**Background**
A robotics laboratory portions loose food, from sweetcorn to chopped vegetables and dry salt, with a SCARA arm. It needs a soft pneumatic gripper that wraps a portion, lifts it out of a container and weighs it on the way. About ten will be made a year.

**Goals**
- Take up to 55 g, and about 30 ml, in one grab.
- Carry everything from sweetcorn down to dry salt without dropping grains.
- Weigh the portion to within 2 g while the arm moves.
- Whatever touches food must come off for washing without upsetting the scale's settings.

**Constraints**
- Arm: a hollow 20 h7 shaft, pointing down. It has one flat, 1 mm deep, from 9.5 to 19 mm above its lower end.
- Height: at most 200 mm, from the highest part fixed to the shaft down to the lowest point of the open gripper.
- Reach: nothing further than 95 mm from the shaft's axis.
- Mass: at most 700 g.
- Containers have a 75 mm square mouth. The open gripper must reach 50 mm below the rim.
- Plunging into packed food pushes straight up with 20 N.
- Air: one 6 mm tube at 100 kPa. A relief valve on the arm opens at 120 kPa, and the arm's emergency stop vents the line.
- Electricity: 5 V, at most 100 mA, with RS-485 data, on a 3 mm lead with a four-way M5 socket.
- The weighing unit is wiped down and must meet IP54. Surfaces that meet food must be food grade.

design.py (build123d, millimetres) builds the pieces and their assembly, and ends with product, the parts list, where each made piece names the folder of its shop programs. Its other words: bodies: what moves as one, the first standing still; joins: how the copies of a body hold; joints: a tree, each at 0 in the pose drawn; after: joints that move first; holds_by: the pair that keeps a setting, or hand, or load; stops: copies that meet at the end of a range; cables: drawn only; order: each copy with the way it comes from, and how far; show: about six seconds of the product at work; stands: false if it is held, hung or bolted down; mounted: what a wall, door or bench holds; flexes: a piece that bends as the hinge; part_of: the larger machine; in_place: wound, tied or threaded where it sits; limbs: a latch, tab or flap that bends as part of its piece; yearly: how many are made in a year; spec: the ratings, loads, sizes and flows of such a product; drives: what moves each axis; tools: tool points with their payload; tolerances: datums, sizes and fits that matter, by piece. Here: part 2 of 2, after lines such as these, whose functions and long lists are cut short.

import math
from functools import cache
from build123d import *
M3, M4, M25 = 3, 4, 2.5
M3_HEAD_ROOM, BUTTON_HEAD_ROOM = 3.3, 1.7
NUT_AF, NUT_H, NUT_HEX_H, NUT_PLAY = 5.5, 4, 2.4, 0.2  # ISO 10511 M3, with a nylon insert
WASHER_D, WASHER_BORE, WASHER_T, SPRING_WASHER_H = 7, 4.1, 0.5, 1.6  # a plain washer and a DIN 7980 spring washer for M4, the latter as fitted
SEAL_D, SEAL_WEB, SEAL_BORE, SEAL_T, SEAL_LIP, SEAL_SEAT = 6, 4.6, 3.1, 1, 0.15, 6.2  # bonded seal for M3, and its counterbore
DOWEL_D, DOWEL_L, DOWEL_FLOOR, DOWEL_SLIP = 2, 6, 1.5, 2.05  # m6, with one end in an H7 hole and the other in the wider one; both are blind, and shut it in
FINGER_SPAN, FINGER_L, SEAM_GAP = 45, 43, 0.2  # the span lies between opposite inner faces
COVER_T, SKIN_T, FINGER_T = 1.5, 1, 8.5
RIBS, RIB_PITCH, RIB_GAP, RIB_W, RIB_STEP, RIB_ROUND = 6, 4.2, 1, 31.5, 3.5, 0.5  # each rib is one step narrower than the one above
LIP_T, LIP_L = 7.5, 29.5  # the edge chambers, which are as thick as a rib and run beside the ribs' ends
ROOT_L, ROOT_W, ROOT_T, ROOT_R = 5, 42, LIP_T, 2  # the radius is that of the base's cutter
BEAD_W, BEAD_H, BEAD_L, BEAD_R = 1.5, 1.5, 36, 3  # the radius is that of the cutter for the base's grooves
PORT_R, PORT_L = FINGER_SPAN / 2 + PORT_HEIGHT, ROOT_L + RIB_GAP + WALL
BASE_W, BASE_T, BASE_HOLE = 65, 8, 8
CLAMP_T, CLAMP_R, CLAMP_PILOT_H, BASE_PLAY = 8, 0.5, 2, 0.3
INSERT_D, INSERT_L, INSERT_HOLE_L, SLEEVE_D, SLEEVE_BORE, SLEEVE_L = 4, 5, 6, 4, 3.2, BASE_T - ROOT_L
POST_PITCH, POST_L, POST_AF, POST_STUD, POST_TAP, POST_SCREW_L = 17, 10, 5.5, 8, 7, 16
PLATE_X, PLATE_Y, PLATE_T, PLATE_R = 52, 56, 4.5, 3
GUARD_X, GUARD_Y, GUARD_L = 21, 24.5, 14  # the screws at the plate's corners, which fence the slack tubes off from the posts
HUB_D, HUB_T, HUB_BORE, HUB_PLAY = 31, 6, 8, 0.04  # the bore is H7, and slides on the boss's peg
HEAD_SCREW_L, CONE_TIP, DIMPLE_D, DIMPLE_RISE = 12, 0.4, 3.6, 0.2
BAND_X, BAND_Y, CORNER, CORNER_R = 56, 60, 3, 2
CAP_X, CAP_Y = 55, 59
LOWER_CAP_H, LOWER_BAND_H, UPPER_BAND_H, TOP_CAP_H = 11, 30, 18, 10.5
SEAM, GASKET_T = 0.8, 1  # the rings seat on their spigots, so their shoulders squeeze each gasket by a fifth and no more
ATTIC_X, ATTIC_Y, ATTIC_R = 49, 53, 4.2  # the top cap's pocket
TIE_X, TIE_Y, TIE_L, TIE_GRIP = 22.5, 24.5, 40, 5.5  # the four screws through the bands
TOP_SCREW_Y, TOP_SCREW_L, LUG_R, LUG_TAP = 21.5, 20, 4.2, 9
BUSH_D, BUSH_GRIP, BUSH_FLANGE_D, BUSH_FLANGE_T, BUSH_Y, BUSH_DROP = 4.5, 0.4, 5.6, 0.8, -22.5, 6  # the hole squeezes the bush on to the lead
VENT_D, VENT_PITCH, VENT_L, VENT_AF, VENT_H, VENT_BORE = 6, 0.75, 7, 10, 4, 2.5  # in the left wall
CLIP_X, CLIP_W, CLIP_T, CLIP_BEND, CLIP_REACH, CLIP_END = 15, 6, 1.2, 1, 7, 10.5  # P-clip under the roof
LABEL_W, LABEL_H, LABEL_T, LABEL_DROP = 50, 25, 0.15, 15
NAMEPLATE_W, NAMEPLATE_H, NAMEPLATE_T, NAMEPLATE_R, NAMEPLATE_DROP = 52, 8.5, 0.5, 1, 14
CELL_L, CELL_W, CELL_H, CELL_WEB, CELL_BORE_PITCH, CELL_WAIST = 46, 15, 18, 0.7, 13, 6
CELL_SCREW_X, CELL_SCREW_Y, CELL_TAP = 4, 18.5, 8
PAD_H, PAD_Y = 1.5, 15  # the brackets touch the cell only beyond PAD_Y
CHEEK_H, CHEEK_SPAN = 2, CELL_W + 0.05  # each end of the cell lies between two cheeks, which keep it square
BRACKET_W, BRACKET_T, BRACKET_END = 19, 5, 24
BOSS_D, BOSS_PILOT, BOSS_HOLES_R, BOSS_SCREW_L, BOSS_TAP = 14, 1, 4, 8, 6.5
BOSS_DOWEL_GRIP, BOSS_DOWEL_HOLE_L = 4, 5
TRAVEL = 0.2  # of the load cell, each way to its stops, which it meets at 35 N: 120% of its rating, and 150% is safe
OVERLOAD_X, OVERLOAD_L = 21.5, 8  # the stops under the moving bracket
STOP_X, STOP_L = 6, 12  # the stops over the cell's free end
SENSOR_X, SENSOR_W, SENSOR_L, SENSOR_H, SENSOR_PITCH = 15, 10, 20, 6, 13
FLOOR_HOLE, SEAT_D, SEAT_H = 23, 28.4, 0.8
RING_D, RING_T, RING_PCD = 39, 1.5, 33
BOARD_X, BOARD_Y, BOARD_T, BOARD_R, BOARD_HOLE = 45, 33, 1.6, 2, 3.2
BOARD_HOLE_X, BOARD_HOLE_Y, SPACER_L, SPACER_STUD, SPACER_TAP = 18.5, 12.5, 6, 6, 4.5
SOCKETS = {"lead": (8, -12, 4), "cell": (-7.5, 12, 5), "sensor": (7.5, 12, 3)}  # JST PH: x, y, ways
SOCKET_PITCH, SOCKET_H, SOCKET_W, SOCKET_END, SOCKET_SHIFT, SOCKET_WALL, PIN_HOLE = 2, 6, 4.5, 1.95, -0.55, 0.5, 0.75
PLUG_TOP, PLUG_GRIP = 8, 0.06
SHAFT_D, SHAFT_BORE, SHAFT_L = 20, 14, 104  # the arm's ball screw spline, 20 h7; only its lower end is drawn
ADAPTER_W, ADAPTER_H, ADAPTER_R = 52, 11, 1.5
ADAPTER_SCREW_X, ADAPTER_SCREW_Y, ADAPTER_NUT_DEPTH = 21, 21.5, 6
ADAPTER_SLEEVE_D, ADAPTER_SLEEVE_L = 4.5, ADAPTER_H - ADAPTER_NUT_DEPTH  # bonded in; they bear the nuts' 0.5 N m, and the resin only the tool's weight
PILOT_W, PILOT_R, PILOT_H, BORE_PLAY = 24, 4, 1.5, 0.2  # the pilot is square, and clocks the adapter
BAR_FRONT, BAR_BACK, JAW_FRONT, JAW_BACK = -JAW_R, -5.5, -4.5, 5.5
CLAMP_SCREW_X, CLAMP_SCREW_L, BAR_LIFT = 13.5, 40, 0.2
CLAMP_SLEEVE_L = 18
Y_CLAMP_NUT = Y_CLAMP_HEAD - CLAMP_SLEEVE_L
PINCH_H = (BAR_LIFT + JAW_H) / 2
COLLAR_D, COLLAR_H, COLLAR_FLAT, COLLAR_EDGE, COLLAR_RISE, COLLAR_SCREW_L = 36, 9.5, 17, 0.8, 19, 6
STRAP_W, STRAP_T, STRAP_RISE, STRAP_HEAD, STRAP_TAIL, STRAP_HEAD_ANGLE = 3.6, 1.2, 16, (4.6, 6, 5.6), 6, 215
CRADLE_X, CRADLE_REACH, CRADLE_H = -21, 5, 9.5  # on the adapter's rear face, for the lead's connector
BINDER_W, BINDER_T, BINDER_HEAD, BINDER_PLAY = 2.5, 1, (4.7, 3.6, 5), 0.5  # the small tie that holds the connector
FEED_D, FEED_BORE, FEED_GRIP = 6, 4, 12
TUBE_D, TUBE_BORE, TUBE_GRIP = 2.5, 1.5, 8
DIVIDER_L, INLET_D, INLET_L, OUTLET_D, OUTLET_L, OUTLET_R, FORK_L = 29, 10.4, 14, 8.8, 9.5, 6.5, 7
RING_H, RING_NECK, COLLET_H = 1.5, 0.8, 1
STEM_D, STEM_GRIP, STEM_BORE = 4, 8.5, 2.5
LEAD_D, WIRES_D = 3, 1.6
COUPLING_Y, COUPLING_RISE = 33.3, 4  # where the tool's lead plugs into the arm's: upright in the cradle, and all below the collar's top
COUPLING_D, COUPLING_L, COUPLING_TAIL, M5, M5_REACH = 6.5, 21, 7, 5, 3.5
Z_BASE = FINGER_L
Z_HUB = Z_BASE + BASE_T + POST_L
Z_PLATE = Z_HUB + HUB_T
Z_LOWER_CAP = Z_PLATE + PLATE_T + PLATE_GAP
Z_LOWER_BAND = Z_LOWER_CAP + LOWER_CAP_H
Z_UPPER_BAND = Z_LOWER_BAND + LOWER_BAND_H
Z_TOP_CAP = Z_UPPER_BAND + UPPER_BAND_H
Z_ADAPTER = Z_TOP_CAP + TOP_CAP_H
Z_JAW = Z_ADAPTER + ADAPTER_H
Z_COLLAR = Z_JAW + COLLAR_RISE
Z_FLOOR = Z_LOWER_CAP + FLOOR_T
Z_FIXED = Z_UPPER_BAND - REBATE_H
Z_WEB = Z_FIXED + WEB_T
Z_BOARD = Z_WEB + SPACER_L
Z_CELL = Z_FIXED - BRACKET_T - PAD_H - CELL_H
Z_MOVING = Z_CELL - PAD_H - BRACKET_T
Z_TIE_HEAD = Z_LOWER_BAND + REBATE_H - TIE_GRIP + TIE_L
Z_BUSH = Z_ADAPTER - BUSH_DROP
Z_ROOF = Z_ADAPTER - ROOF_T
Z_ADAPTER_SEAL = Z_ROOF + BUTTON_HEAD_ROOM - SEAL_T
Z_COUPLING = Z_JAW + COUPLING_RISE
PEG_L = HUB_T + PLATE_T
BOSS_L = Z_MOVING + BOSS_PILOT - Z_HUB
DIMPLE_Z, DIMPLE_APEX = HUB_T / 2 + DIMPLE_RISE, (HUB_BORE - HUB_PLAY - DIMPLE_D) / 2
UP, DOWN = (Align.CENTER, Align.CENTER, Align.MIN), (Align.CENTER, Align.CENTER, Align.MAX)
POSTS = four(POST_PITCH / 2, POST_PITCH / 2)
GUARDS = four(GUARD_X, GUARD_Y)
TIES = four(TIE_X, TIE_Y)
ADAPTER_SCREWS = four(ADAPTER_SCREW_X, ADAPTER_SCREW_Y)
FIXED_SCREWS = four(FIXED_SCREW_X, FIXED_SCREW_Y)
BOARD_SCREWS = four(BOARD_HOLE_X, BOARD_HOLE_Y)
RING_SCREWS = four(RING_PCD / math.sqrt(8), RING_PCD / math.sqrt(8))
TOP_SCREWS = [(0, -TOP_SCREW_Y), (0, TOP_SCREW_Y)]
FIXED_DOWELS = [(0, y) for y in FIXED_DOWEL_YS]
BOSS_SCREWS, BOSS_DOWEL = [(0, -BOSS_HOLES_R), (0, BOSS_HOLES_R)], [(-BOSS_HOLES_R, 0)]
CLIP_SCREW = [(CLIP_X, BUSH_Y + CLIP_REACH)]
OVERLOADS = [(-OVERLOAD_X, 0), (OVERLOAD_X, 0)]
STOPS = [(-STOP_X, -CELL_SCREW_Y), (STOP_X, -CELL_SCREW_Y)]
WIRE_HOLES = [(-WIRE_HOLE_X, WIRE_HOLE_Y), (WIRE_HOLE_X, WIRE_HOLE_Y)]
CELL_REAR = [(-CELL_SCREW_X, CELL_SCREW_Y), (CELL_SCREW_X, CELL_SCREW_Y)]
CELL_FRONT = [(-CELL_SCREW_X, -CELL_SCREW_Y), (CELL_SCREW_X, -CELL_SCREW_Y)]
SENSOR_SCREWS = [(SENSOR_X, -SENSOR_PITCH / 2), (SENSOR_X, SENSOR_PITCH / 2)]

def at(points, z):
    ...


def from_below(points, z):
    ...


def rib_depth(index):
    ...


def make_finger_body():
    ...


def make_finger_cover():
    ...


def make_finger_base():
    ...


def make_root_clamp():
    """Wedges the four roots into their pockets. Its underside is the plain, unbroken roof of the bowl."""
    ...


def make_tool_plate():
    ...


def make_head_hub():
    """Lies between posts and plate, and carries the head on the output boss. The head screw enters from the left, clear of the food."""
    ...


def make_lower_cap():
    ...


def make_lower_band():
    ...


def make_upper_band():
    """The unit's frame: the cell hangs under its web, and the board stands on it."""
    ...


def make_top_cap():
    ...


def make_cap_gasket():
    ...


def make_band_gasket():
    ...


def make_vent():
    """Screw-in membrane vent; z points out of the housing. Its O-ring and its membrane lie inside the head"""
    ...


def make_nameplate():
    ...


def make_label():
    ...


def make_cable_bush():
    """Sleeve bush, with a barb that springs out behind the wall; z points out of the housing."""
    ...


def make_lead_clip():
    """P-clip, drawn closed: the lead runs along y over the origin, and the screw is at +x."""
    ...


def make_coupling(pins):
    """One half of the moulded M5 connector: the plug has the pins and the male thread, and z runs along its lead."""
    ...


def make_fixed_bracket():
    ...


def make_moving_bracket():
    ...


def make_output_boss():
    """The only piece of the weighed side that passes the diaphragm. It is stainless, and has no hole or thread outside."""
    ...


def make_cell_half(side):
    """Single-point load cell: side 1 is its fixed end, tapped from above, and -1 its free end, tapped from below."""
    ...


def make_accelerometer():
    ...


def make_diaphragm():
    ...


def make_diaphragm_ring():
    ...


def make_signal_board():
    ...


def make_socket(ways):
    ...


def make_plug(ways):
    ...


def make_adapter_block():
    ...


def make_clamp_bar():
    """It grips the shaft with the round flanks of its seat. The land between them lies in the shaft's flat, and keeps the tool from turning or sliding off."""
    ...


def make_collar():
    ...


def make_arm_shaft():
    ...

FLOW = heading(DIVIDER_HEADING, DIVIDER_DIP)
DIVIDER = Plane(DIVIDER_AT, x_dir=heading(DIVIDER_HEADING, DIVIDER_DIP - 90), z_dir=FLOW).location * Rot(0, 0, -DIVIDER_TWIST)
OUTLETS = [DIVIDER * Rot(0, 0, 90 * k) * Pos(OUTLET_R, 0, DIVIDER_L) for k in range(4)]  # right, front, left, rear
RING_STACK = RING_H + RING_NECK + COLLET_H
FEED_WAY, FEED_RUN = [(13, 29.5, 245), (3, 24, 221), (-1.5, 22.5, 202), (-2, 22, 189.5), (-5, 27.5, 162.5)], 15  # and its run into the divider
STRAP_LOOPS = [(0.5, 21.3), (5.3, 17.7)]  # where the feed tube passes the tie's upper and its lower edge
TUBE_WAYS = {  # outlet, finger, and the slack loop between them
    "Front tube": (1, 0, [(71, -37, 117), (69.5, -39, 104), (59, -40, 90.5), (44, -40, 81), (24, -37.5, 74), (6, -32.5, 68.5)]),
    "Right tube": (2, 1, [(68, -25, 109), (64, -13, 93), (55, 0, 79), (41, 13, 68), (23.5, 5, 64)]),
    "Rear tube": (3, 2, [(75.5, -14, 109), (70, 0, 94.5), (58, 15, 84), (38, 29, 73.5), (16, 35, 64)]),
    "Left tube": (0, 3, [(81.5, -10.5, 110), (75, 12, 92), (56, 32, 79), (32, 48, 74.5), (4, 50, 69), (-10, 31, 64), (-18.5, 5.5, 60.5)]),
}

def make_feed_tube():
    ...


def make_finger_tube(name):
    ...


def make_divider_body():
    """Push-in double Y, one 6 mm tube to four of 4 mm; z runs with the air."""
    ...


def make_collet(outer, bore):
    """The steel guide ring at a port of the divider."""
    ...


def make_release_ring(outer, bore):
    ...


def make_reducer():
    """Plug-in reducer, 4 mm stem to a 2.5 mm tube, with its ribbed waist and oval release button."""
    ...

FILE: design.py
def make_cable_tie():
    with BuildSketch() as bundle:
        Circle(SHAFT_D / 2)
        with Locations(*STRAP_LOOPS):
            Circle(FEED_D / 2)
        make_hull()
    with BuildPart() as tie:
        with BuildSketch():
            add(bundle.sketch)
            offset(amount=STRAP_T)
            add(bundle.sketch, mode=Mode.SUBTRACT)
        extrude(amount=STRAP_W / 2, both=True)
        with Locations((0, 0, STRAP_W / 2 - STRAP_HEAD[2] / 2)):
            with PolarLocations(SHAFT_D / 2 + STRAP_T / 2, 1, STRAP_HEAD_ANGLE):
                Box(*STRAP_HEAD, align=(Align.MIN, Align.CENTER, Align.CENTER))
                Box(STRAP_HEAD[0] + STRAP_TAIL, STRAP_T, STRAP_W, align=(Align.MIN, Align.CENTER, Align.CENTER))
    return tie.part


def make_connector_tie():
    """Drawn tight round the connector, whose axis is z, and through the slot of its cradle."""
    with BuildSketch() as bundle:
        Circle(COUPLING_D / 2)
        Rectangle(COUPLING_D, COUPLING_Y - ADAPTER_W / 2 - BINDER_T - BINDER_PLAY, align=(Align.CENTER, Align.MAX))
    with BuildPart() as tie:
        with BuildSketch():
            add(bundle.sketch)
            offset(amount=BINDER_T)
            add(bundle.sketch, mode=Mode.SUBTRACT)
        extrude(amount=BINDER_W / 2, both=True)
        with Locations((0, (COUPLING_D + BINDER_T) / 2)):
            Box(*BINDER_HEAD, align=(Align.CENTER, Align.MIN, Align.CENTER))
    return tie.part


# ======== Standard parts
def make_screw(d, length, head):
    """head: "cap" ISO 4762, "button" ISO 7380, "pan" ISO 7045, "countersunk" ISO 10642, "set" ISO 4026 or "cone" ISO 4027."""
    r = d / 2
    tip = CONE_TIP / 2 if head == "cone" else 0.77 * r
    cap = 0.75 * d + 0.5
    heads = {"cap": [(r, 0), (cap, 0), (cap, 0.9 * d), (cap - 0.1 * d, d), (0, d)],
             "button": [(r, 0), (2.85, 0), (2.85, 0.3), (2.3, 1.05), (1.3, 1.65), (0, 1.65)],
             "pan": [(r, 0), (2.5, 0), (2.5, 0.9), (2.1, 1.6), (1.4, 2.1), (0, 2.1)],
             "countersunk": [(r, -1.86), (3.36, 0), (0, 0)],
             "set": [(r, 0), (0, 0)],
             "cone": [(r, 0), (0, 0)]}[head]
    with BuildPart() as screw:
        with BuildSketch(Plane.XZ):
            Polygon((0, -length), (tip, -length), (r, r - tip - length), *heads, align=None)
        revolve(axis=Axis.Z)
        with BuildSketch(Plane.XY.offset(heads[-1][1])):
            if head == "pan":
                Rectangle(2.6, 0.6)
                Rectangle(0.6, 2.6)
            else:
                RegularPolygon({"cap": r + 1, "set": r, "cone": r}.get(head, 2) / 2, 6, major_radius=False)
        extrude(amount=-1.2, mode=Mode.SUBTRACT)
    return screw.part


def make_nut(insert=True):
    with BuildPart() as nut:
        with BuildSketch():
            RegularPolygon(NUT_AF / 2, 6, major_radius=False)
        extrude(amount=NUT_HEX_H)
        if insert:
            with Locations((0, 0, NUT_HEX_H)):
                Cone(2.6, 2.2, NUT_H - NUT_HEX_H, align=UP)
        Hole(M3 / 2)
    return nut.part


def make_ring(outer, bore, length, align=UP):
    """A washer, sleeve or insert."""
    with BuildPart() as ring:
        Cylinder(outer / 2, length, align=align)
        Hole(bore / 2)
    return ring.part


def make_seal_lip():
    """The rubber inside a bonded seal's steel ring. It stands proud of both faces until the screw is tight."""
    bore, web = SEAL_BORE / 2, SEAL_WEB / 2
    lower = [(bore, SEAL_T / 3), ((2 * bore + web) / 3, -SEAL_LIP), ((bore + web) / 2, -SEAL_LIP), (web, 0)]
    with BuildPart() as lip:
        with BuildSketch(Plane.XZ):
            Polygon(*lower, *[(r, SEAL_T - z) for r, z in reversed(lower)], align=None)
        revolve(axis=Axis.Z)
    return lip.part


def make_dowel():
    with BuildPart() as dowel:
        Cylinder(DOWEL_D / 2, DOWEL_L, align=UP)
        chamfer(dowel.edges().filter_by(GeomType.CIRCLE), DOWEL_D / 10)
    return dowel.part


def make_standoff(length, stud, tap):
    with BuildPart() as standoff:
        with BuildSketch():
            RegularPolygon(POST_AF / 2, 6, major_radius=False, rotation=30)
        extrude(amount=length)
        with Locations((0, 0, length)):
            Hole(M3 / 2, tap)
        Cylinder(M3 / 2, stud, align=DOWN)
    return standoff.part


COUPLING = Pos(CRADLE_X, COUPLING_Y, Z_COUPLING)

if __name__ == "__main__":
    finger_body, finger_cover = make_finger_body(), make_finger_cover()
    fingers = [Rot(0, 0, 90 * k) * Pos(0, -FINGER_SPAN / 2, Z_BASE) for k in range(4)]  # front, right, rear, left
    screw, short_screw, nut = make_screw(M3, 10, "cap"), make_screw(M3, 5, "button"), make_nut()
    long_screw, adapter_screw, top_screw = make_screw(M3, TIE_L, "cap"), make_screw(M3, 12, "button"), make_screw(M3, TOP_SCREW_L, "cap")
    post_screw, clamp_screw, boss_screw = make_screw(M3, POST_SCREW_L, "countersunk"), make_screw(M3, CLAMP_SCREW_L, "cap"), make_screw(M3, BOSS_SCREW_L, "button")
    guard_screw, stop_screw, overload_screw = make_screw(M25, GUARD_L, "pan"), make_screw(M3, STOP_L, "set"), make_screw(M3, OVERLOAD_L, "set")
    post, spacer, reducer = make_standoff(POST_L, POST_STUD, POST_TAP), make_standoff(SPACER_L, SPACER_STUD, SPACER_TAP), make_reducer()
    dowel, sleeve, insert = make_dowel(), make_ring(SLEEVE_D, SLEEVE_BORE, SLEEVE_L), make_ring(INSERT_D, M3, INSERT_L, DOWN)
    washer, spring_washer, clamp_nut = make_ring(WASHER_D, WASHER_BORE, WASHER_T), make_ring(WASHER_D, WASHER_BORE, SPRING_WASHER_H), make_nut(False)
    adapter_sleeve, clamp_sleeve = make_ring(ADAPTER_SLEEVE_D, SLEEVE_BORE, ADAPTER_SLEEVE_L), make_ring(SLEEVE_D, SLEEVE_BORE, CLAMP_SLEEVE_L, DOWN)
    cap_gasket, seal_ring, seal_lip = make_cap_gasket(), make_ring(SEAL_D, SEAL_WEB, SEAL_T), make_seal_lip()
    seals = at(TOP_SCREWS, Z_ADAPTER) + at(ADAPTER_SCREWS, Z_ADAPTER_SEAL)
    squeeze = (GASKET_T - SEAM) / 2
    outlet_collet, outlet_ring = make_collet(OUTLET_D, STEM_D), make_release_ring(OUTLET_D, STEM_D)
    inlet = DIVIDER * Pos(0, 0, RING_STACK) * Rot(180, 0, 0)
    socket_at = {name: Pos(x, y, Z_BOARD + BOARD_T) for name, (x, y, ways) in SOCKETS.items()}
    z_roots, z_pinch = Z_BASE + ROOT_L, Z_JAW + PINCH_H
    jaw_seats = [Location((x, JAW_BACK, z_pinch), (-90, 0, 0)) for x in (-CLAMP_SCREW_X, CLAMP_SCREW_X)]
    assembly = Compound(children=[
        Pos(0, 0, Z_UPPER_BAND) * make_upper_band(),  # Upper band-1
        Pos(0, 0, Z_LOWER_BAND) * make_lower_band(),  # Lower band-1
        Pos(0, 0, Z_LOWER_CAP) * make_lower_cap(),  # Lower cap-1
        Pos(0, 0, Z_TOP_CAP) * make_top_cap(),  # Top cap-1
        *[Pos(p) * long_screw for p in at(TIES, Z_TIE_HEAD)],  # Long screw
        *[Pos(p) * top_screw for p in at(TOP_SCREWS, Z_ADAPTER + SEAL_T)],  # Top screw
        *[Pos(0, 0, z - squeeze) * cap_gasket for z in (Z_LOWER_BAND - SEAM, Z_TOP_CAP)],  # Cap gasket
        Pos(0, 0, Z_UPPER_BAND - squeeze) * make_band_gasket(),  # Band gasket-1
        *[Pos(p) * seal_ring for p in seals],  # Bonded seal ring
        *[Pos(p) * seal_lip for p in seals],  # Bonded seal lip
        Location((-BAND_X / 2, 0, Z_LOWER_BAND + LOWER_BAND_H / 2), (0, -90, 0)) * make_vent(),  # Vent-1
        Location((0, -BAND_Y / 2, Z_UPPER_BAND - LABEL_DROP), (90, 0, 0)) * make_label(),  # Label-1
        Plane.YZ.offset(BAND_X / 2).location * Pos(0, Z_UPPER_BAND - NAMEPLATE_DROP) * make_nameplate(),  # Nameplate-1
        Location((CAP_X / 2, BUSH_Y, Z_BUSH), (0, 90, 0)) * make_cable_bush(),  # Cable bush-1
        Plane((CLIP_X, BUSH_Y, Z_ROOF), x_dir=(0, 1, 0), z_dir=(0, 0, -1)).location * make_lead_clip(),  # Lead clip-1
        COUPLING * Rot(180, 0, 0) * make_coupling(True),  # Lead connector plug-1
        COUPLING * make_coupling(False),  # Arm connector socket-1
        Pos(CRADLE_X, COUPLING_Y, Z_ADAPTER + CRADLE_H / 2) * make_connector_tie(),  # Connector tie-1
        Pos(0, 0, Z_FIXED) * make_fixed_bracket(),  # Fixed bracket-1
        *[Pos(p) * dowel for p in at(FIXED_DOWELS, Z_FIXED - DOWEL_L / 2) + at(BOSS_DOWEL, Z_HUB + BOSS_L - BOSS_DOWEL_GRIP)],  # Dowel
        Pos(0, 0, Z_CELL) * make_cell_half(1),  # Load cell fixed end-1
        Pos(0, 0, Z_CELL) * make_cell_half(-1),  # Load cell free end-1
        Pos(0, 0, Z_MOVING) * make_moving_bracket(),  # Moving bracket-1
        Pos(0, 0, Z_HUB) * make_output_boss(),  # Output boss-1
        *[Pos(p) * boss_screw for p in at(BOSS_SCREWS, Z_MOVING + BRACKET_T - BUTTON_HEAD_ROOM)],  # Boss screw with thread lock
        Pos(SENSOR_X, 0, Z_MOVING + BRACKET_T) * make_accelerometer(),  # Accelerometer-1
        *[Pos(p) * screw for p in at(FIXED_SCREWS, Z_WEB) + at(CELL_REAR, Z_FIXED - M3_HEAD_ROOM) + at(SENSOR_SCREWS, Z_MOVING + BRACKET_T + SENSOR_H)],  # Cap screw
        *[place * screw for place in from_below(CELL_FRONT, Z_MOVING + M3_HEAD_ROOM)],  # Cap screw
        *[place * overload_screw for place in from_below(OVERLOADS, Z_MOVING - TRAVEL - OVERLOAD_L)],  # Overload screw with thread lock
        *[Pos(p) * stop_screw for p in at(STOPS, Z_CELL + CELL_H + TRAVEL + STOP_L)],  # Stop screw with thread lock
        Pos(0, 0, Z_FLOOR - SEAT_H) * make_diaphragm(),  # Diaphragm-1
        Pos(0, 0, Z_FLOOR) * make_diaphragm_ring(),  # Diaphragm ring-1
        *[Pos(p) * short_screw for p in at(RING_SCREWS, Z_FLOOR + RING_T) + at(BOARD_SCREWS, Z_BOARD + BOARD_T)],  # Button screw
        *[place * short_screw for place in from_below(CLIP_SCREW, Z_ROOF - 2 * CLIP_T)],  # Button screw
        *[Pos(p) * spacer for p in at(BOARD_SCREWS, Z_WEB)],  # Board spacer
        Pos(0, 0, Z_BOARD) * make_signal_board(),  # Signal board-1
        socket_at["lead"] * make_socket(SOCKETS["lead"][2]),  # Lead socket-1
        socket_at["lead"] * make_plug(SOCKETS["lead"][2]),  # Lead plug-1
        socket_at["cell"] * make_socket(SOCKETS["cell"][2]),  # Cell socket-1
        socket_at["cell"] * make_plug(SOCKETS["cell"][2]),  # Cell plug-1
        socket_at["sensor"] * make_socket(SOCKETS["sensor"][2]),  # Sensor socket-1
        socket_at["sensor"] * make_plug(SOCKETS["sensor"][2]),  # Sensor plug-1
        Pos(0, 0, Z_PLATE) * make_tool_plate(),  # Tool plate-1
        Pos(0, 0, Z_HUB) * make_head_hub(),  # Head hub-1
        Location((-DIMPLE_APEX - DIMPLE_RISE - CONE_TIP / 2 - HEAD_SCREW_L, 0, Z_HUB + HUB_T / 2), (0, -90, 0)) * make_screw(M4, HEAD_SCREW_L, "cone"),  # Head screw-1
        *[place * guard_screw for place in from_below(GUARDS, Z_PLATE + PLATE_T - GUARD_L)],  # Corner screw with thread lock
        *[Pos(p) * post for p in at(POSTS, Z_BASE + BASE_T)],  # Post
        *[Pos(p) * post_screw for p in at(POSTS, Z_PLATE + PLATE_T - 0.04)],  # Post screw
        Pos(0, 0, Z_BASE) * make_finger_base(),  # Finger base-1
        Pos(0, 0, z_roots - CLAMP_T) * make_root_clamp(),  # Root clamp-1
        *[Pos(p) * insert for p in at(POSTS, z_roots)],  # Insert
        *[Pos(p) * sleeve for p in at(POSTS, z_roots)],  # Sleeve
        *[place * finger_body for place in fingers],  # Finger body
        *[place * finger_cover for place in fingers],  # Finger cover
        Pos(0, 0, Z_ADAPTER) * make_adapter_block(),  # Adapter block-1
        from_below(ADAPTER_SCREWS, Z_ADAPTER_SEAL)[0] * make_screw(M3, 16, "button"),  # Long adapter screw-1
        *[place * adapter_screw for place in from_below(ADAPTER_SCREWS[1:], Z_ADAPTER_SEAL)],  # Adapter screw
        *[Pos(p) * adapter_sleeve for p in at(ADAPTER_SCREWS, Z_ADAPTER)],  # Adapter sleeve
        *[Pos(p) * nut for p in at(ADAPTER_SCREWS, Z_JAW - ADAPTER_NUT_DEPTH)],  # Nut
        Pos(0, 0, Z_JAW) * make_clamp_bar(),  # Clamp bar-1
        *[Location((x, Y_CLAMP_NUT, z_pinch), (90, 0, 0)) * clamp_nut for x in (-CLAMP_SCREW_X, CLAMP_SCREW_X)],  # Clamp nut with thread lock
        *[place * washer for place in jaw_seats],  # Washer
        *[place * Pos(0, 0, WASHER_T) * spring_washer for place in jaw_seats],  # Spring washer
        *[place * Pos(0, 0, WASHER_T + SPRING_WASHER_H) * clamp_sleeve for place in jaw_seats],  # Clamp sleeve
        *[place * Pos(0, 0, WASHER_T + SPRING_WASHER_H) * clamp_screw for place in jaw_seats],  # Clamp screw
        Pos(0, 0, Z_ADAPTER + PILOT_H) * make_arm_shaft(),  # Arm shaft-1
        Pos(0, 0, Z_COLLAR) * make_collar(),  # Collar-1
        Location((0, -SHAFT_D / 2 - COLLAR_SCREW_L, Z_COLLAR + COLLAR_H / 2), (90, 0, 0)) * make_screw(M4, COLLAR_SCREW_L, "set"),  # Collar screw-1
        Pos(0, 0, Z_JAW + STRAP_RISE) * make_cable_tie(),  # Cable tie-1
        make_feed_tube(),  # Feed tube-1
        DIVIDER * make_divider_body(),  # Divider body-1
        inlet * make_collet(INLET_D, FEED_D),  # Divider inlet guide-1
        inlet * Pos(0, 0, COLLET_H) * make_release_ring(INLET_D, FEED_D),  # Divider inlet ring-1
        *[place * Pos(0, 0, -RING_STACK) * outlet_collet for place in OUTLETS],  # Divider outlet guide
        *[place * Pos(0, 0, COLLET_H - RING_STACK) * outlet_ring for place in OUTLETS],  # Divider outlet ring
        *[place * reducer for place in OUTLETS],  # Reducer
        make_finger_tube("Front tube"),  # Front tube-1
        make_finger_tube("Right tube"),  # Right tube-1
        make_finger_tube("Rear tube"),  # Rear tube-1
        make_finger_tube("Left tube"),  # Left tube-1
    ])


def made(folder, material, finish, **more):
    return {"folder": folder, "material": material, "finish": finish, **more}


def bought(name, material, finish, **more):
    return {"bought": name, "material": material, "finish": finish, **more}


def stainless(name):
    return bought(name, "stainless steel 304", "stainless steel")


def tapped(points, start, end, d=M3, male=False):
    return [{"male": male, "d": d, "pitch": {M25: 0.45, M3: 0.5, M4: 0.7, M5: 0.5, VENT_D: VENT_PITCH}[d], "from": [x, y, start], "to": [x, y, end]} for x, y in points]


def copies(name, first, last=None):
    return [f"{name}-{k}" for k in (range(first, last + 1) if last else range(1, first + 1))]


def bonded_seal(k):
    return [f"Bonded seal ring-{k}", f"Bonded seal lip-{k}"]


def put(names, way, travel):
    return {"put": [names] if isinstance(names, str) else names, "from": list(way), "travel": travel}


ALUMINIUM, SATIN, BLACK, PINK, GREY = "aluminium 6061-T6", "#b9b7b0 anodised aluminium", "#161618 anodised aluminium", "#ee9aa6 rubber", "#45484e plastic"
STEEL_316 = "stainless steel 316"
BONDED_SEAL = "bonded seal M3, 3.1 x 6 x 1, stainless and EPDM"
CELL = "single-point load cell 3 kg, 2 mV/V, 350 ohm strain gauge bridge, 0.17 mm at rated load, 150% safe overload, 46 x 15 h9 x 18"
FOUR_WAY = "push-in double Y divider, 6 mm to 4 x 4 mm, 10 bar"
SIDES = ("front", "right", "rear", "left")
OUTWARD = [(0, -1, 0), (1, 0, 0), (0, 1, 0), (-1, 0, 0)]
ABOVE, BELOW = (0, 0, 1), (0, 0, -1)
FINGERS = list(enumerate(zip(SIDES, OUTWARD), 1))
DIVIDER_PARTS = ["Divider body-1", "Divider inlet guide-1", "Divider inlet ring-1", *copies("Divider outlet guide", 4), *copies("Divider outlet ring", 4)]
Z_PLUG = Z_BOARD + BOARD_T + PLUG_TOP
CURL = (2 * RIB_PITCH + RIB_GAP / 2, 50, 30)

TIP_CURL = (5 * RIB_PITCH + RIB_GAP / 2, 30, 17)


def bend(x, y, depth, free, shut, way=1):
    """The axis and range of a hinge of the finger that lies toward (x, y), in the middle of its cover."""
    reach = (FINGER_SPAN + COVER_T) / 2
    return {"at": [x * reach, y * reach, Z_BASE - depth], "axis": [-y * way, x * way, 0], "range": [0, free]}


def curled(share):
    """One air line moves all four fingers, and each cover goes with its body."""
    return {name: share * shut for k, (side, _) in FINGERS for name, (_, _, shut) in (
        (f"{side} curl", CURL), (f"root-{k}", CURL), (f"cover root-{k}", CURL), (f"tip-{k}", TIP_CURL), (f"cover tip-{k}", TIP_CURL))}


def cheeks(end):
    """The band on both cheeks of the bracket at one end of the cell: 1 the fixed end, and -1 the free one."""
    return {"general": "ISO 2768-mK", "features": [{"at": [side * CHEEK_SPAN / 2, end * CELL_SCREW_Y, -end * (BRACKET_T + PAD_H + CHEEK_H / 2)], "place": 0.02} for side in (-1, 1)]}


def last_chamber(x, y):
    return [x * PORT_R, y * PORT_R, Z_BASE - rib_depth(RIBS - 1)]


def at_coupling(way):
    """Where a lead leaves its half of the connector: 1 the arm's, upward, and -1 the tool's."""
    return ["frame", [CRADLE_X, COUPLING_Y, Z_COUPLING + way * COUPLING_L], [0, 0, way]]


def to_plug(name):
    x, y, ways = SOCKETS[name]
    return ["frame", [x, y + SOCKET_SHIFT, Z_PLUG], [0, 0, -1]]


def led(points):
    """Points of a cable on the frame, each heading from the one before to the one after."""
    return [["frame", list(p), list((Vector(b) - Vector(a)).normalized())] for a, p, b in zip([points[0], *points], points, [*points[1:], points[-1]])]


ARM_LEAD_END = (-22.5, 12, 245)
DRIP_LOOP = [(CRADLE_X, Z_COUPLING - COUPLING_L), (-18, 129), (-11, 126), (-4, 129), (-1, 136), (-2, 147)]  # x and z, behind the housing
LEAD_WAY = [*[(x, COUPLING_Y, z) for x, z in DRIP_LOOP], (-5.5, 30, 156.5), (-9, 22, 162), (-7, 14.5, 163), (-1, 11.7, 163), (4, 11.1, 163), (11, 6.5, 163.5),
            (17, 0.5, 164), (26.5, -8.5, 163), (33, -16, 158), (37, -21, 150), (35.5, -22.5, 140.5), (CAP_X / 2, BUSH_Y, Z_BUSH)]
SERVICE_LOOP = [(4.5, -15.5), (-9, -13), (-18, -3), (-9, 6.5), (2, 5.5), (8, -3)]  # lets the top be lifted with the lead plugged in
PAST_CLIP = ["frame", [CLIP_X - CLIP_W / 2, BUSH_Y, Z_ROOF - CLIP_T - LEAD_D / 2], [-1, 0, 0]]  # the jacket ends here, and the four cores go on
COVER_ROOT_BOX = [[-FINGER_SPAN, -FINGER_SPAN, -CURL[0]], [FINGER_SPAN] * 3]
ROOT_BOX = [COVER_ROOT_BOX[0], [FINGER_SPAN, -COVER_T - SKIN_T / 2, FINGER_SPAN]]  # the skin under the ribs is what flexes
TIP_BOX = [[-FINGER_SPAN, -FINGER_SPAN, -FINGER_SPAN], [FINGER_SPAN, FINGER_SPAN, -TIP_CURL[0]]]

product = {
    "name": "Soft wrapping pneumatic gripper with weighing unit",
    "yearly": 10,
    "part_of": "SCARA arm",
    "stands": False,
    "mounted": ["Arm shaft-1"],
    "pieces": {
        "Finger body": made("finger_body", "silicone", PINK),  # platinum-cure food grade, Shore 40A, post-cured after bonding
        "Finger cover": made("finger_cover", "silicone", PINK),
        "Finger base": made("finger_base", "acetal (POM)", "#151515 plastic"),  # food grade
        "Root clamp": made("root_clamp", "acetal (POM)", "#151515 plastic"),  # food grade
        "Tool plate": made("tool_plate", ALUMINIUM, SATIN),
        "Head hub": made("head_hub", STEEL_316, "stainless steel"),
        "Output boss": made("output_boss", STEEL_316, "stainless steel"),
        "Lower cap": made("lower_cap", ALUMINIUM, BLACK),
        "Lower band": made("lower_band", ALUMINIUM, SATIN),
        "Upper band": made("upper_band", ALUMINIUM, SATIN),
        "Top cap": made("top_cap", ALUMINIUM, BLACK),
        "Cap gasket": made("cap_gasket", "silicone", "#161618 rubber"),
        "Band gasket": made("band_gasket", "silicone", "#a9a8a3 rubber"),
        "Nameplate": made("nameplate", "aluminium 5052-H32", BLACK),
        "Fixed bracket": made("fixed_bracket", ALUMINIUM, "aluminium"),
        "Moving bracket": made("moving_bracket", ALUMINIUM, "aluminium"),
        "Diaphragm": made("diaphragm", "silicone", "white rubber"),
        "Diaphragm ring": made("diaphragm_ring", "stainless steel 304", "stainless steel"),
        "Signal board": made("signal_board", "FR4", "green"),
        "Adapter block": made("adapter_block", "resin", GREY),
        "Clamp bar": made("clamp_bar", "resin", GREY),
        "Collar": made("collar", ALUMINIUM, SATIN),
        "Arm shaft": bought("lower end of the arm's ball screw spline shaft, 20 h7, hollow", "hardened shaft steel", "polished steel", grams=123),
        # The cell is one bought part, and so is the divider; they are listed by their ends and their rings
        "Load cell fixed end": bought(CELL, "aluminium", "aluminium", grams=13, threads=tapped(CELL_REAR, CELL_H, CELL_H - CELL_TAP)),
        "Load cell free end": bought(CELL, "aluminium", "aluminium", grams=13, threads=tapped(CELL_FRONT, 0, CELL_TAP)),
        "Accelerometer": bought("MEMS acceleration sensor 2 g, 3.3 V, analogue, potted, with lead", "PBT", "dark blue plastic", grams=2),
        "Post": bought("male-female hexagon standoff M3 x 10 + 8, 5.5 across flats, black nickel", "brass", "blackened steel", grams=2.3,
                       threads=tapped([(0, 0)], 0, -POST_STUD, male=True) + tapped([(0, 0)], POST_L, POST_L - POST_TAP)),
        "Sleeve": bought("spacer sleeve M3 x 3, bore 3.2, outside 4, stainless", "stainless steel 304", "stainless steel", grams=0.1),
        "Adapter sleeve": bought("spacer sleeve M3 x 5, bore 3.2, outside 4.5, stainless", "stainless steel 304", "stainless steel", grams=0.3),
        "Clamp sleeve": bought("spacer sleeve M3 x 18, bore 3.2, outside 4, stainless", "stainless steel 304", "stainless steel", grams=0.65),
        "Insert": bought("INSERT M3x5", "brass", "brass"),
        "Board spacer": bought("male-female hexagon standoff M3 x 6 + 6, 5.5 across flats, brass", "brass", "brass", grams=1.2,
                               threads=tapped([(0, 0)], 0, -SPACER_STUD, male=True) + tapped([(0, 0)], SPACER_L, SPACER_L - SPACER_TAP)),
        **{f"{name.title()} socket": bought(f"JST PH board socket B{ways}B-PH-K, {ways} ways, 2 A", "pa66", "white plastic", grams=0.3) for name, (x, y, ways) in SOCKETS.items()},
        **{f"{name.title()} plug": bought(f"JST PH plug PHR-{ways}, keyed, with crimp contacts", "pa66", "white plastic", grams=0.2) for name, (x, y, ways) in SOCKETS.items()},
        "Label": bought("self-adhesive polyester label 50 x 25, blank", "PET", "#d9dadc plastic", grams=0.3),
        "Cable bush": bought("sealing sleeve grommet for a 4.5 mm hole and a 3 mm lead, EPDM", "rubber EPDM", "black rubber", grams=0.1),
        "Bonded seal ring": bought(BONDED_SEAL, STEEL_316, "stainless steel", grams=0.09),
        "Bonded seal lip": bought(BONDED_SEAL, "rubber EPDM", "black rubber", grams=0.01),
        "Vent": bought("screw-in pressure vent M6 x 0.75, ePTFE membrane, with O-ring, IP67", "pa66", "black plastic", grams=0.6, threads=tapped([(0, 0)], 0, -VENT_L, VENT_D, True)),
        "Lead clip": bought("nylon P-clip 3 mm, 6 wide, M3", "pa6", "white plastic", grams=0.2, flexible=True),
        "Lead connector plug": bought("moulded M5 cable plug, 4 pins, keyed, 60 V, 1 A, on a 3 mm lead", "PBT", "black plastic", grams=2, threads=tapped([(0, 0)], 0, -M5_REACH, M5, True)),
        "Arm connector socket": bought("moulded M5 cable socket, 4 ways, keyed, 60 V, 1 A, on the arm's lead", "PBT", "black plastic", grams=2, threads=tapped([(0, 0)], 0, M5_REACH + 1, M5)),
        "Cable tie": bought("cable tie 3.6 x 140, nylon, 180 N", "pa66", "black plastic", grams=0.7, flexible=True),
        "Connector tie": bought("cable tie 2.5 x 100, nylon, 80 N", "pa66", "black plastic", grams=0.3, flexible=True),
        "Divider body": bought(FOUR_WAY, "PBT", "#1a1818 plastic", grams=5),
        "Divider inlet guide": bought(FOUR_WAY, "stainless steel", "stainless steel", grams=0.4),
        "Divider inlet ring": bought(FOUR_WAY, "acetal", "#3a46a8 plastic", grams=0.2),
        "Divider outlet guide": bought(FOUR_WAY, "stainless steel", "stainless steel", grams=0.3),
        "Divider outlet ring": bought(FOUR_WAY, "acetal", "#3a46a8 plastic", grams=0.1),
        "Reducer": bought("push-in plug-in fitting, 4 mm stem to 2.5 mm tube, 10 bar", "PBT", "#c4c1b4 plastic", grams=1.2),
        "Feed tube": bought("polyurethane air tube 6 x 4, 8 bar", "TPU", "black plastic", tube=FEED_D),
        **{name: bought(f"polyurethane air tube 2.5 x 1.5, 8 bar, cut for the {name.split()[0].lower()} finger", "TPU", "clear", tube=TUBE_D) for name in TUBE_WAYS},
        "Cap screw": stainless("ISO4762 M3x10"),
        "Top screw": stainless("ISO4762 M3x20"),
        "Long screw": stainless("ISO4762 M3x40"),
        "Clamp screw": bought("fully threaded socket cap screw M3 x 40, A2", "stainless steel 304", "stainless steel", grams=2.2, threads=tapped([(0, 0)], 0, -CLAMP_SCREW_L, male=True)),
        "Button screw": stainless("ISO7380 M3x5"),
        "Adapter screw": stainless("ISO7380 M3x12"),
        "Long adapter screw": stainless("ISO7380 M3x16"),
        "Post screw": stainless("ISO10642 M3x16"),
        "Boss screw with thread lock": stainless("ISO7380 M3x8"),
        "Head screw": bought("cone-point set screw M4 x 12, ISO 4027, A2, with a nylon locking pellet", "stainless steel 304", "stainless steel", grams=0.9,
                             threads=tapped([(0, 0)], 0, (M4 - CONE_TIP) / 2 - HEAD_SCREW_L, M4, True)),
        "Dowel": stainless("ISO2338 2x6"),
        "Corner screw with thread lock": stainless("ISO7045 M2.5x14"),
        "Stop screw with thread lock": stainless("ISO4026 M3x12"),
        "Overload screw with thread lock": stainless("ISO4026 M3x8"),
        "Collar screw": stainless("ISO4026 M4x6"),
        "Nut": stainless("ISO10511 M3"),
        "Clamp nut with thread lock": stainless("ISO4032 M3"),
        "Washer": bought("small plain washer M4, 4.1 x 7 x 0.5, A2", "stainless steel 304", "stainless steel", grams=0.1),
        "Spring washer": bought("spring lock washer M4, DIN 7980, 4.1 x 7 x 1.2, 2.4 high when free, stainless", "stainless spring steel 301", "stainless steel", grams=0.22),
    },
    "bodies": {
        "frame": [],  # with the finger tubes, whose slack loops follow the weighed side
        "weighed": ["Load cell free end-1", "Moving bracket-1", "Output boss-1", "Dowel-3", *copies("Boss screw with thread lock", 2), "Accelerometer-1", *copies("Cap screw", 7, 10),
                    "Head hub-1", "Head screw-1", "Tool plate-1", *copies("Corner screw with thread lock", 4), *copies("Post", 4), *copies("Post screw", 4),
                    "Finger base-1", "Root clamp-1", *copies("Insert", 4), *copies("Sleeve", 4)],
        **{f"{side} finger": [f"Finger body-{k}", f"Finger cover-{k}"] for k, (side, _) in FINGERS},
    },
    "joins": [
        *[[f"Finger cover-{k}", f"Finger body-{k}", "glue"] for k, _ in FINGERS],  # with the same liquid silicone, while the cover lies in its tray
        *[[insert, "Root clamp-1", "press"] for insert in copies("Insert", 4)],  # set hot
        *[[dowel, "Fixed bracket-1", "press"] for dowel in copies("Dowel", 2)], ["Dowel-3", "Output boss-1", "press"],
        *[[sleeve, "Adapter block-1", "glue"] for sleeve in copies("Adapter sleeve", 4)],  # epoxy
        ["Label-1", "Lower band-1", "glue"], ["Nameplate-1", "Lower band-1", "glue"], ["Cable bush-1", "Top cap-1", "press"],
        *[[screw, "Lower cap-1", "glue"] for screw in copies("Overload screw with thread lock", 2)],  # the thread lock
        *[[screw, "Upper band-1", "glue"] for screw in copies("Stop screw with thread lock", 2)],
        *[[screw, "Tool plate-1", "glue"] for screw in copies("Corner screw with thread lock", 4)],
        *[[f"{name.title()} socket-1", "Signal board-1", "solder"] for name in SOCKETS],
        *[[f"{name.title()} plug-1", f"{name.title()} socket-1", "press"] for name in SOCKETS],
        ["Cable tie-1", "Arm shaft-1", "tie"], ["Cable tie-1", "Feed tube-1", "tie"],
        ["Connector tie-1", "Adapter block-1", "tie"], ["Connector tie-1", "Lead connector plug-1", "tie"],
        # Push-in joints, held by a collet and sealed by a ring inside the fitting. At the finger each tube is also primed and glued in
        ["Feed tube-1", "Divider body-1", "press"],
        *[[guide, "Divider body-1", "press"] for guide in ("Divider inlet guide-1", *copies("Divider outlet guide", 4))],
        *[[reducer, "Divider body-1", "press"] for reducer in copies("Reducer", 4)],
        *[[f"{name}-1", f"Reducer-{outlet + 1}", "press"] for name, (outlet, _, _) in TUBE_WAYS.items()],
    ],
    "joints": [
        {"name": "weigh", "type": "slide", "on": "frame", "moves": "weighed", "at": [0, 0, Z_CELL + CELL_H / 2], "axis": [0, 0, 1], "range": [-TRAVEL, TRAVEL],
         "holds_by": "load"},
        # The arm's lift and roll are the arm's
        *[{"name": f"{side} curl", "type": "hinge", "on": "weighed", "moves": f"{side} finger", **bend(x, y, *CURL), "flexes": f"Finger body-{k}"} for k, (side, (x, y, _)) in FINGERS],
    ],
    "limbs": [limb for k, (side, (x, y, _)) in FINGERS for limb in (
        {"name": f"cover root-{k}", "of": f"Finger cover-{k}", "box": COVER_ROOT_BOX, **bend(x, y, *CURL, -1), "after": {f"{side} curl": CURL[1]}},
        {"name": f"root-{k}", "of": f"Finger body-{k}", "box": ROOT_BOX, **bend(x, y, *CURL, -1), "after": {f"{side} curl": CURL[1], f"cover root-{k}": CURL[1]}},
        {"name": f"cover tip-{k}", "of": f"Finger cover-{k}", "box": TIP_BOX, **bend(x, y, *TIP_CURL)},
        {"name": f"tip-{k}", "of": f"Finger body-{k}", "box": TIP_BOX, **bend(x, y, *TIP_CURL), "after": {f"cover tip-{k}": TIP_CURL[1]}})],
    "stops": [{"joint": "weigh", "at": TRAVEL, "between": ["Load cell free end-1", "Stop screw with thread lock-1"]},
              {"joint": "weigh", "at": -TRAVEL, "between": ["Moving bracket-1", "Overload screw with thread lock-1"]}],
    # Each finger is its own actuator, pushing off the base. Held straight, it gives 0.03 N m at 100 kPa. Shut, its own rubber takes
    # 70 kPa of that: about 0.01 N m is left, and a full bowl asks 0.004
    "drives": [{"joint": f"{side} curl", "by": ["Finger base-1", f"Finger body-{k}"], "rated": 0.03, "peak": 0.03, "speed": 160} for k, (side, _) in FINGERS],
    # The bowl holds 35 ml: 42 g of salt, or 55 g of dense food. All of it is put on one fingertip, though four share it
    "tools": [{"on": "Finger body-1", "at": [0, -FINGER_SPAN / 2 - COVER_T, Z_BASE - LIP_L], "payload_kg": 0.055}],
    # Air: 100 kPa closes the fingers, through the feed tube, divider and finger tubes; venting opens them. They swell steadily up to 140 kPa.
    # The regulator, a relief valve set to 120 kPa and the three-port valve are on the arm, whose emergency stop vents the line.
    # 5 V, 60 mA at most: from the arm's controller through the M5 connector and the lead to J1 of the signal board; the lead also carries the RS-485 pair.
    # 3.3 V, 20 mA, and 40 more while it sends: from the board's regulator to its chips, the load cell's bridge and the accelerometer.
    # Load cell: four wires and a screen to J2, input 1 of the 24-bit converter. Accelerometer: three wires to J3, input 2.
    "cables": [
        {"d": LEAD_D, "finish": "black rubber", "through": [at_coupling(1), ["frame", list(ARM_LEAD_END), [0, -0.45, 1]]]},
        {"d": LEAD_D, "finish": "black rubber", "through": [at_coupling(-1), *led(LEAD_WAY)[1:-1], ["frame", list(LEAD_WAY[-1]), [-1, 0, 0]],
                                                            ["frame", [ATTIC_X / 2, BUSH_Y, Z_BUSH], [-1, 0, 0]], PAST_CLIP]},
        {"d": WIRES_D, "finish": "blue rubber", "through": [PAST_CLIP, *led(at(SERVICE_LOOP, Z_ROOF - WIRES_D / 2 - 0.1)), to_plug("lead")]},
        {"d": WIRES_D, "finish": "red rubber", "through": [["frame", [-CELL_W / 2, CELL_SCREW_Y, Z_CELL + CELL_H / 2], [-1, 0, 0.5]], ["frame", [*WIRE_HOLES[0], Z_FIXED - 2], [0, 0, 1]],
                                                           ["frame", [*WIRE_HOLES[0], Z_PLUG - 2], [0, 0, 1]], ["frame", [-10, 16, Z_PLUG + 4], [0.5, -1, 0]], to_plug("cell")]},
        {"d": WIRES_D, "finish": "grey rubber", "through": [["weighed", [SENSOR_X, 0, Z_MOVING + BRACKET_T + SENSOR_H], [0, 0, 1]], ["frame", [SENSOR_X + 2, 8, Z_CELL + CELL_H - 4], [0, 1, 0]],
                                                            ["frame", [*WIRE_HOLES[1], Z_FIXED - 2], [0, 0, 1]], ["frame", [*WIRE_HOLES[1], Z_PLUG - 2], [0, 0, 1]],
                                                            ["frame", [10, 16, Z_PLUG + 4], [-0.5, -1, 0]], to_plug("sensor")]},
    ],
    # Screws that go into aluminium take medium thread lock, which also seals the seven threads that pass through floor and roof.
    "order": [
        {"put": ["Upper band-1"]},
        {"group": "fixed bracket", "steps": [{"put": ["Fixed bracket-1"]}, put(copies("Dowel", 2), ABOVE, 10)]},
        {"group": "boss", "steps": [{"put": ["Output boss-1"]}, put("Dowel-3", ABOVE, 10)]},
        {"group": "moving bracket", "steps": [{"put": ["Moving bracket-1"]}, put("@boss", BELOW, 10), put(copies("Boss screw with thread lock", 2), ABOVE, 15)]},
        {"group": "cell", "steps": [
            {"put": ["Load cell fixed end-1", "Load cell free end-1"]},
            put("@fixed bracket", ABOVE, 10), put(copies("Cap screw", 5, 6), ABOVE, 15),
            put("@moving bracket", BELOW, 10), put(copies("Cap screw", 9, 10), BELOW, 25),
            put("Accelerometer-1", ABOVE, 30), put(copies("Cap screw", 7, 8), ABOVE, 35)]},
        put("@cell", BELOW, 10), put(copies("Cap screw", 4), ABOVE, 30), put(copies("Stop screw with thread lock", 2), ABOVE, 30),
        put(copies("Board spacer", 4), ABOVE, 25),
        {"group": "board", "steps": [{"put": ["Signal board-1"]}, put([f"{name.title()} socket-1" for name in SOCKETS], ABOVE, 5)]},
        put("@board", ABOVE, 15), put(copies("Button screw", 5, 8), ABOVE, 15),
        put(["Cell plug-1", "Sensor plug-1"], ABOVE, 10),
        put("Band gasket-1", BELOW, 60), put("Lower band-1", BELOW, 55), put("Vent-1", (-1, 0, 0), 12),
        {"group": "floor", "steps": [{"put": ["Lower cap-1"]}, put("Diaphragm-1", ABOVE, 12), put("Diaphragm ring-1", ABOVE, 12), put(copies("Button screw", 4), ABOVE, 15),
                                     put("Cap gasket-1", ABOVE, 10)]},
        put("@floor", BELOW, 30), put(copies("Long screw", 4), ABOVE, 55), put(copies("Overload screw with thread lock", 2), BELOW, 15),
        # All four stops lie inside the seals, and are set now, on the bare boss: under 35 N each way, each screw is turned in until the cell's
        # reading begins to fall. The lower two are reached from outside, and the upper two in front of the board.
        # The lead is threaded through its bush before its contacts go into their housing; it is clipped, and plugged in before the top goes down.
        {"group": "adapter", "steps": [{"put": ["Adapter block-1"]}, put(copies("Adapter sleeve", 4), BELOW, 10)]},
        {"group": "top", "steps": [
            {"put": ["Top cap-1"]}, put("@adapter", ABOVE, 5), put(copies("Nut", 4), ABOVE, 15),
            *[put(bonded_seal(k), BELOW, 15) for k in range(3, 7)], put(["Long adapter screw-1", *copies("Adapter screw", 3)], BELOW, 30),
            put("Cable bush-1", (1, 0, 0), 10), put("Lead clip-1", BELOW, 12), put("Button screw-9", BELOW, 15), put("Cap gasket-2", BELOW, 10)]},
        put("Lead plug-1", ABOVE, 10), put("@top", ABOVE, 10), *[put(bonded_seal(k), ABOVE, 35) for k in (1, 2)], put(copies("Top screw", 2), ABOVE, 55),
        # Each root is pushed outward into its groove, and the clamp goes up between them. The posts draw it home, through steel sleeves on
        # to its inserts, so no plastic lies under their preload.
        *[{"group": f"{side} finger", "steps": [{"put": [f"Finger body-{k}"]}, put(f"Finger cover-{k}", (-x, -y, 0), 10)]} for k, (side, (x, y, _)) in FINGERS],
        {"group": "clamp", "steps": [{"put": ["Root clamp-1"]}, put(copies("Insert", 4), ABOVE, 10)]},
        {"group": "plate", "steps": [{"put": ["Tool plate-1"]}, put(copies("Corner screw with thread lock", 4), BELOW, 25)]},
        {"group": "head", "steps": [
            {"put": ["Finger base-1"]},
            *[{"put": [f"@{side} finger"], "path": [[-BEAD_W * x, -BEAD_W * y, 0], [0, 0, -2 * ROOT_L]]} for _, (side, (x, y, _)) in FINGERS],
            put("@clamp", BELOW, 55), put(copies("Sleeve", 4), ABOVE, 8), put(copies("Post", 4), ABOVE, 12),
            put("Head hub-1", ABOVE, 10), put("@plate", ABOVE, 20), put(copies("Post screw", 4), ABOVE, 20)]},
        # The head goes on, and comes off for washing, as one. Two turns of its screw free it, and the screw stays in the hub;
        # peg and thread take a smear of food-grade grease.
        put("@head", BELOW, 15), put("Head screw-1", (-1, 0, 0), 30),
        # The lead is laid under the saddle before the shaft goes in.
        {"group": "shaft", "steps": [{"put": ["Arm shaft-1"]}, put("Collar-1", BELOW, 45), put("Collar screw-1", (0, -1, 0), 10)]},
        put("@shaft", ABOVE, 30),
        {"group": "bar", "steps": [{"put": ["Clamp bar-1"]}, put(copies("Clamp nut with thread lock", 2), (0, -1, 0), 5)]},
        put("@bar", (0, -1, 0), 25),
        *[step for k in (1, 2) for step in (
            {"group": f"clamp screw {k}", "steps": [{"put": [f"Clamp screw-{k}"]}, *[put(f"{ring}-{k}", (0, -1, 0), 45) for ring in ("Clamp sleeve", "Spring washer", "Washer")]]},
            put(f"@clamp screw {k}", (0, 1, 0), 65))],
        put("Label-1", (0, -1, 0), 10), put("Nameplate-1", (1, 0, 0), 10),
        {"put": ["Feed tube-1"], "in_place": "threaded"}, {"put": ["Cable tie-1"], "in_place": "tied"},
        put("Lead connector plug-1", (0, 1, 0), 10), {"put": ["Connector tie-1"], "in_place": "tied"}, put("Arm connector socket-1", ABOVE, 10),
        put(DIVIDER_PARTS, FLOW, 15), put(copies("Reducer", 4), FLOW, 12),
        *[{"put": [f"{name}-1"], "in_place": "threaded"} for name in TUBE_WAYS],
    ],
    "show": [{"move": curled(1), "seconds": 1.2}, {"move": {"weigh": -TRAVEL / 20}, "seconds": 1.6}, {"move": {**curled(0), "weigh": 0}, "seconds": 1},
             {"move": curled(1), "seconds": 1.2}, {"move": {"weigh": -TRAVEL / 20}, "seconds": 1}],
    "tolerances": {"Collar": {"general": "ISO 2768-mK", "datums": [[0, COLLAR_FLAT - 2, COLLAR_H]], "features": [{"at": [0, 0, COLLAR_H / 2], "size": "H7", "ra": 0.8}]},
                   "Head hub": {"general": "ISO 2768-mK", "datums": [[(HUB_BORE + BOSS_D) / 4, 0, PEG_L]], "features": [{"at": [0, 0, HUB_T], "size": "H7", "ra": 0.8}]},
                   "Fixed bracket": cheeks(1), "Moving bracket": cheeks(-1)},
    "spec": {
        "grams": 735,
        "volts": 5, "watts": 0.3, "ip": 54,
        "loads": [{"on": "Root clamp-1", "newtons": 20, "way": [0, 0, 1]}],  # plunging into the food
        "flows": [{"of": "air", "bar": 1, "in": list(Vector(FEED_WAY[0]) + (Vector(FEED_WAY[1]) - Vector(FEED_WAY[0])).normalized() * 2), "out": last_chamber(x, y), "bore": 1}
                  for x, y, _ in OUTWARD],
    },
}
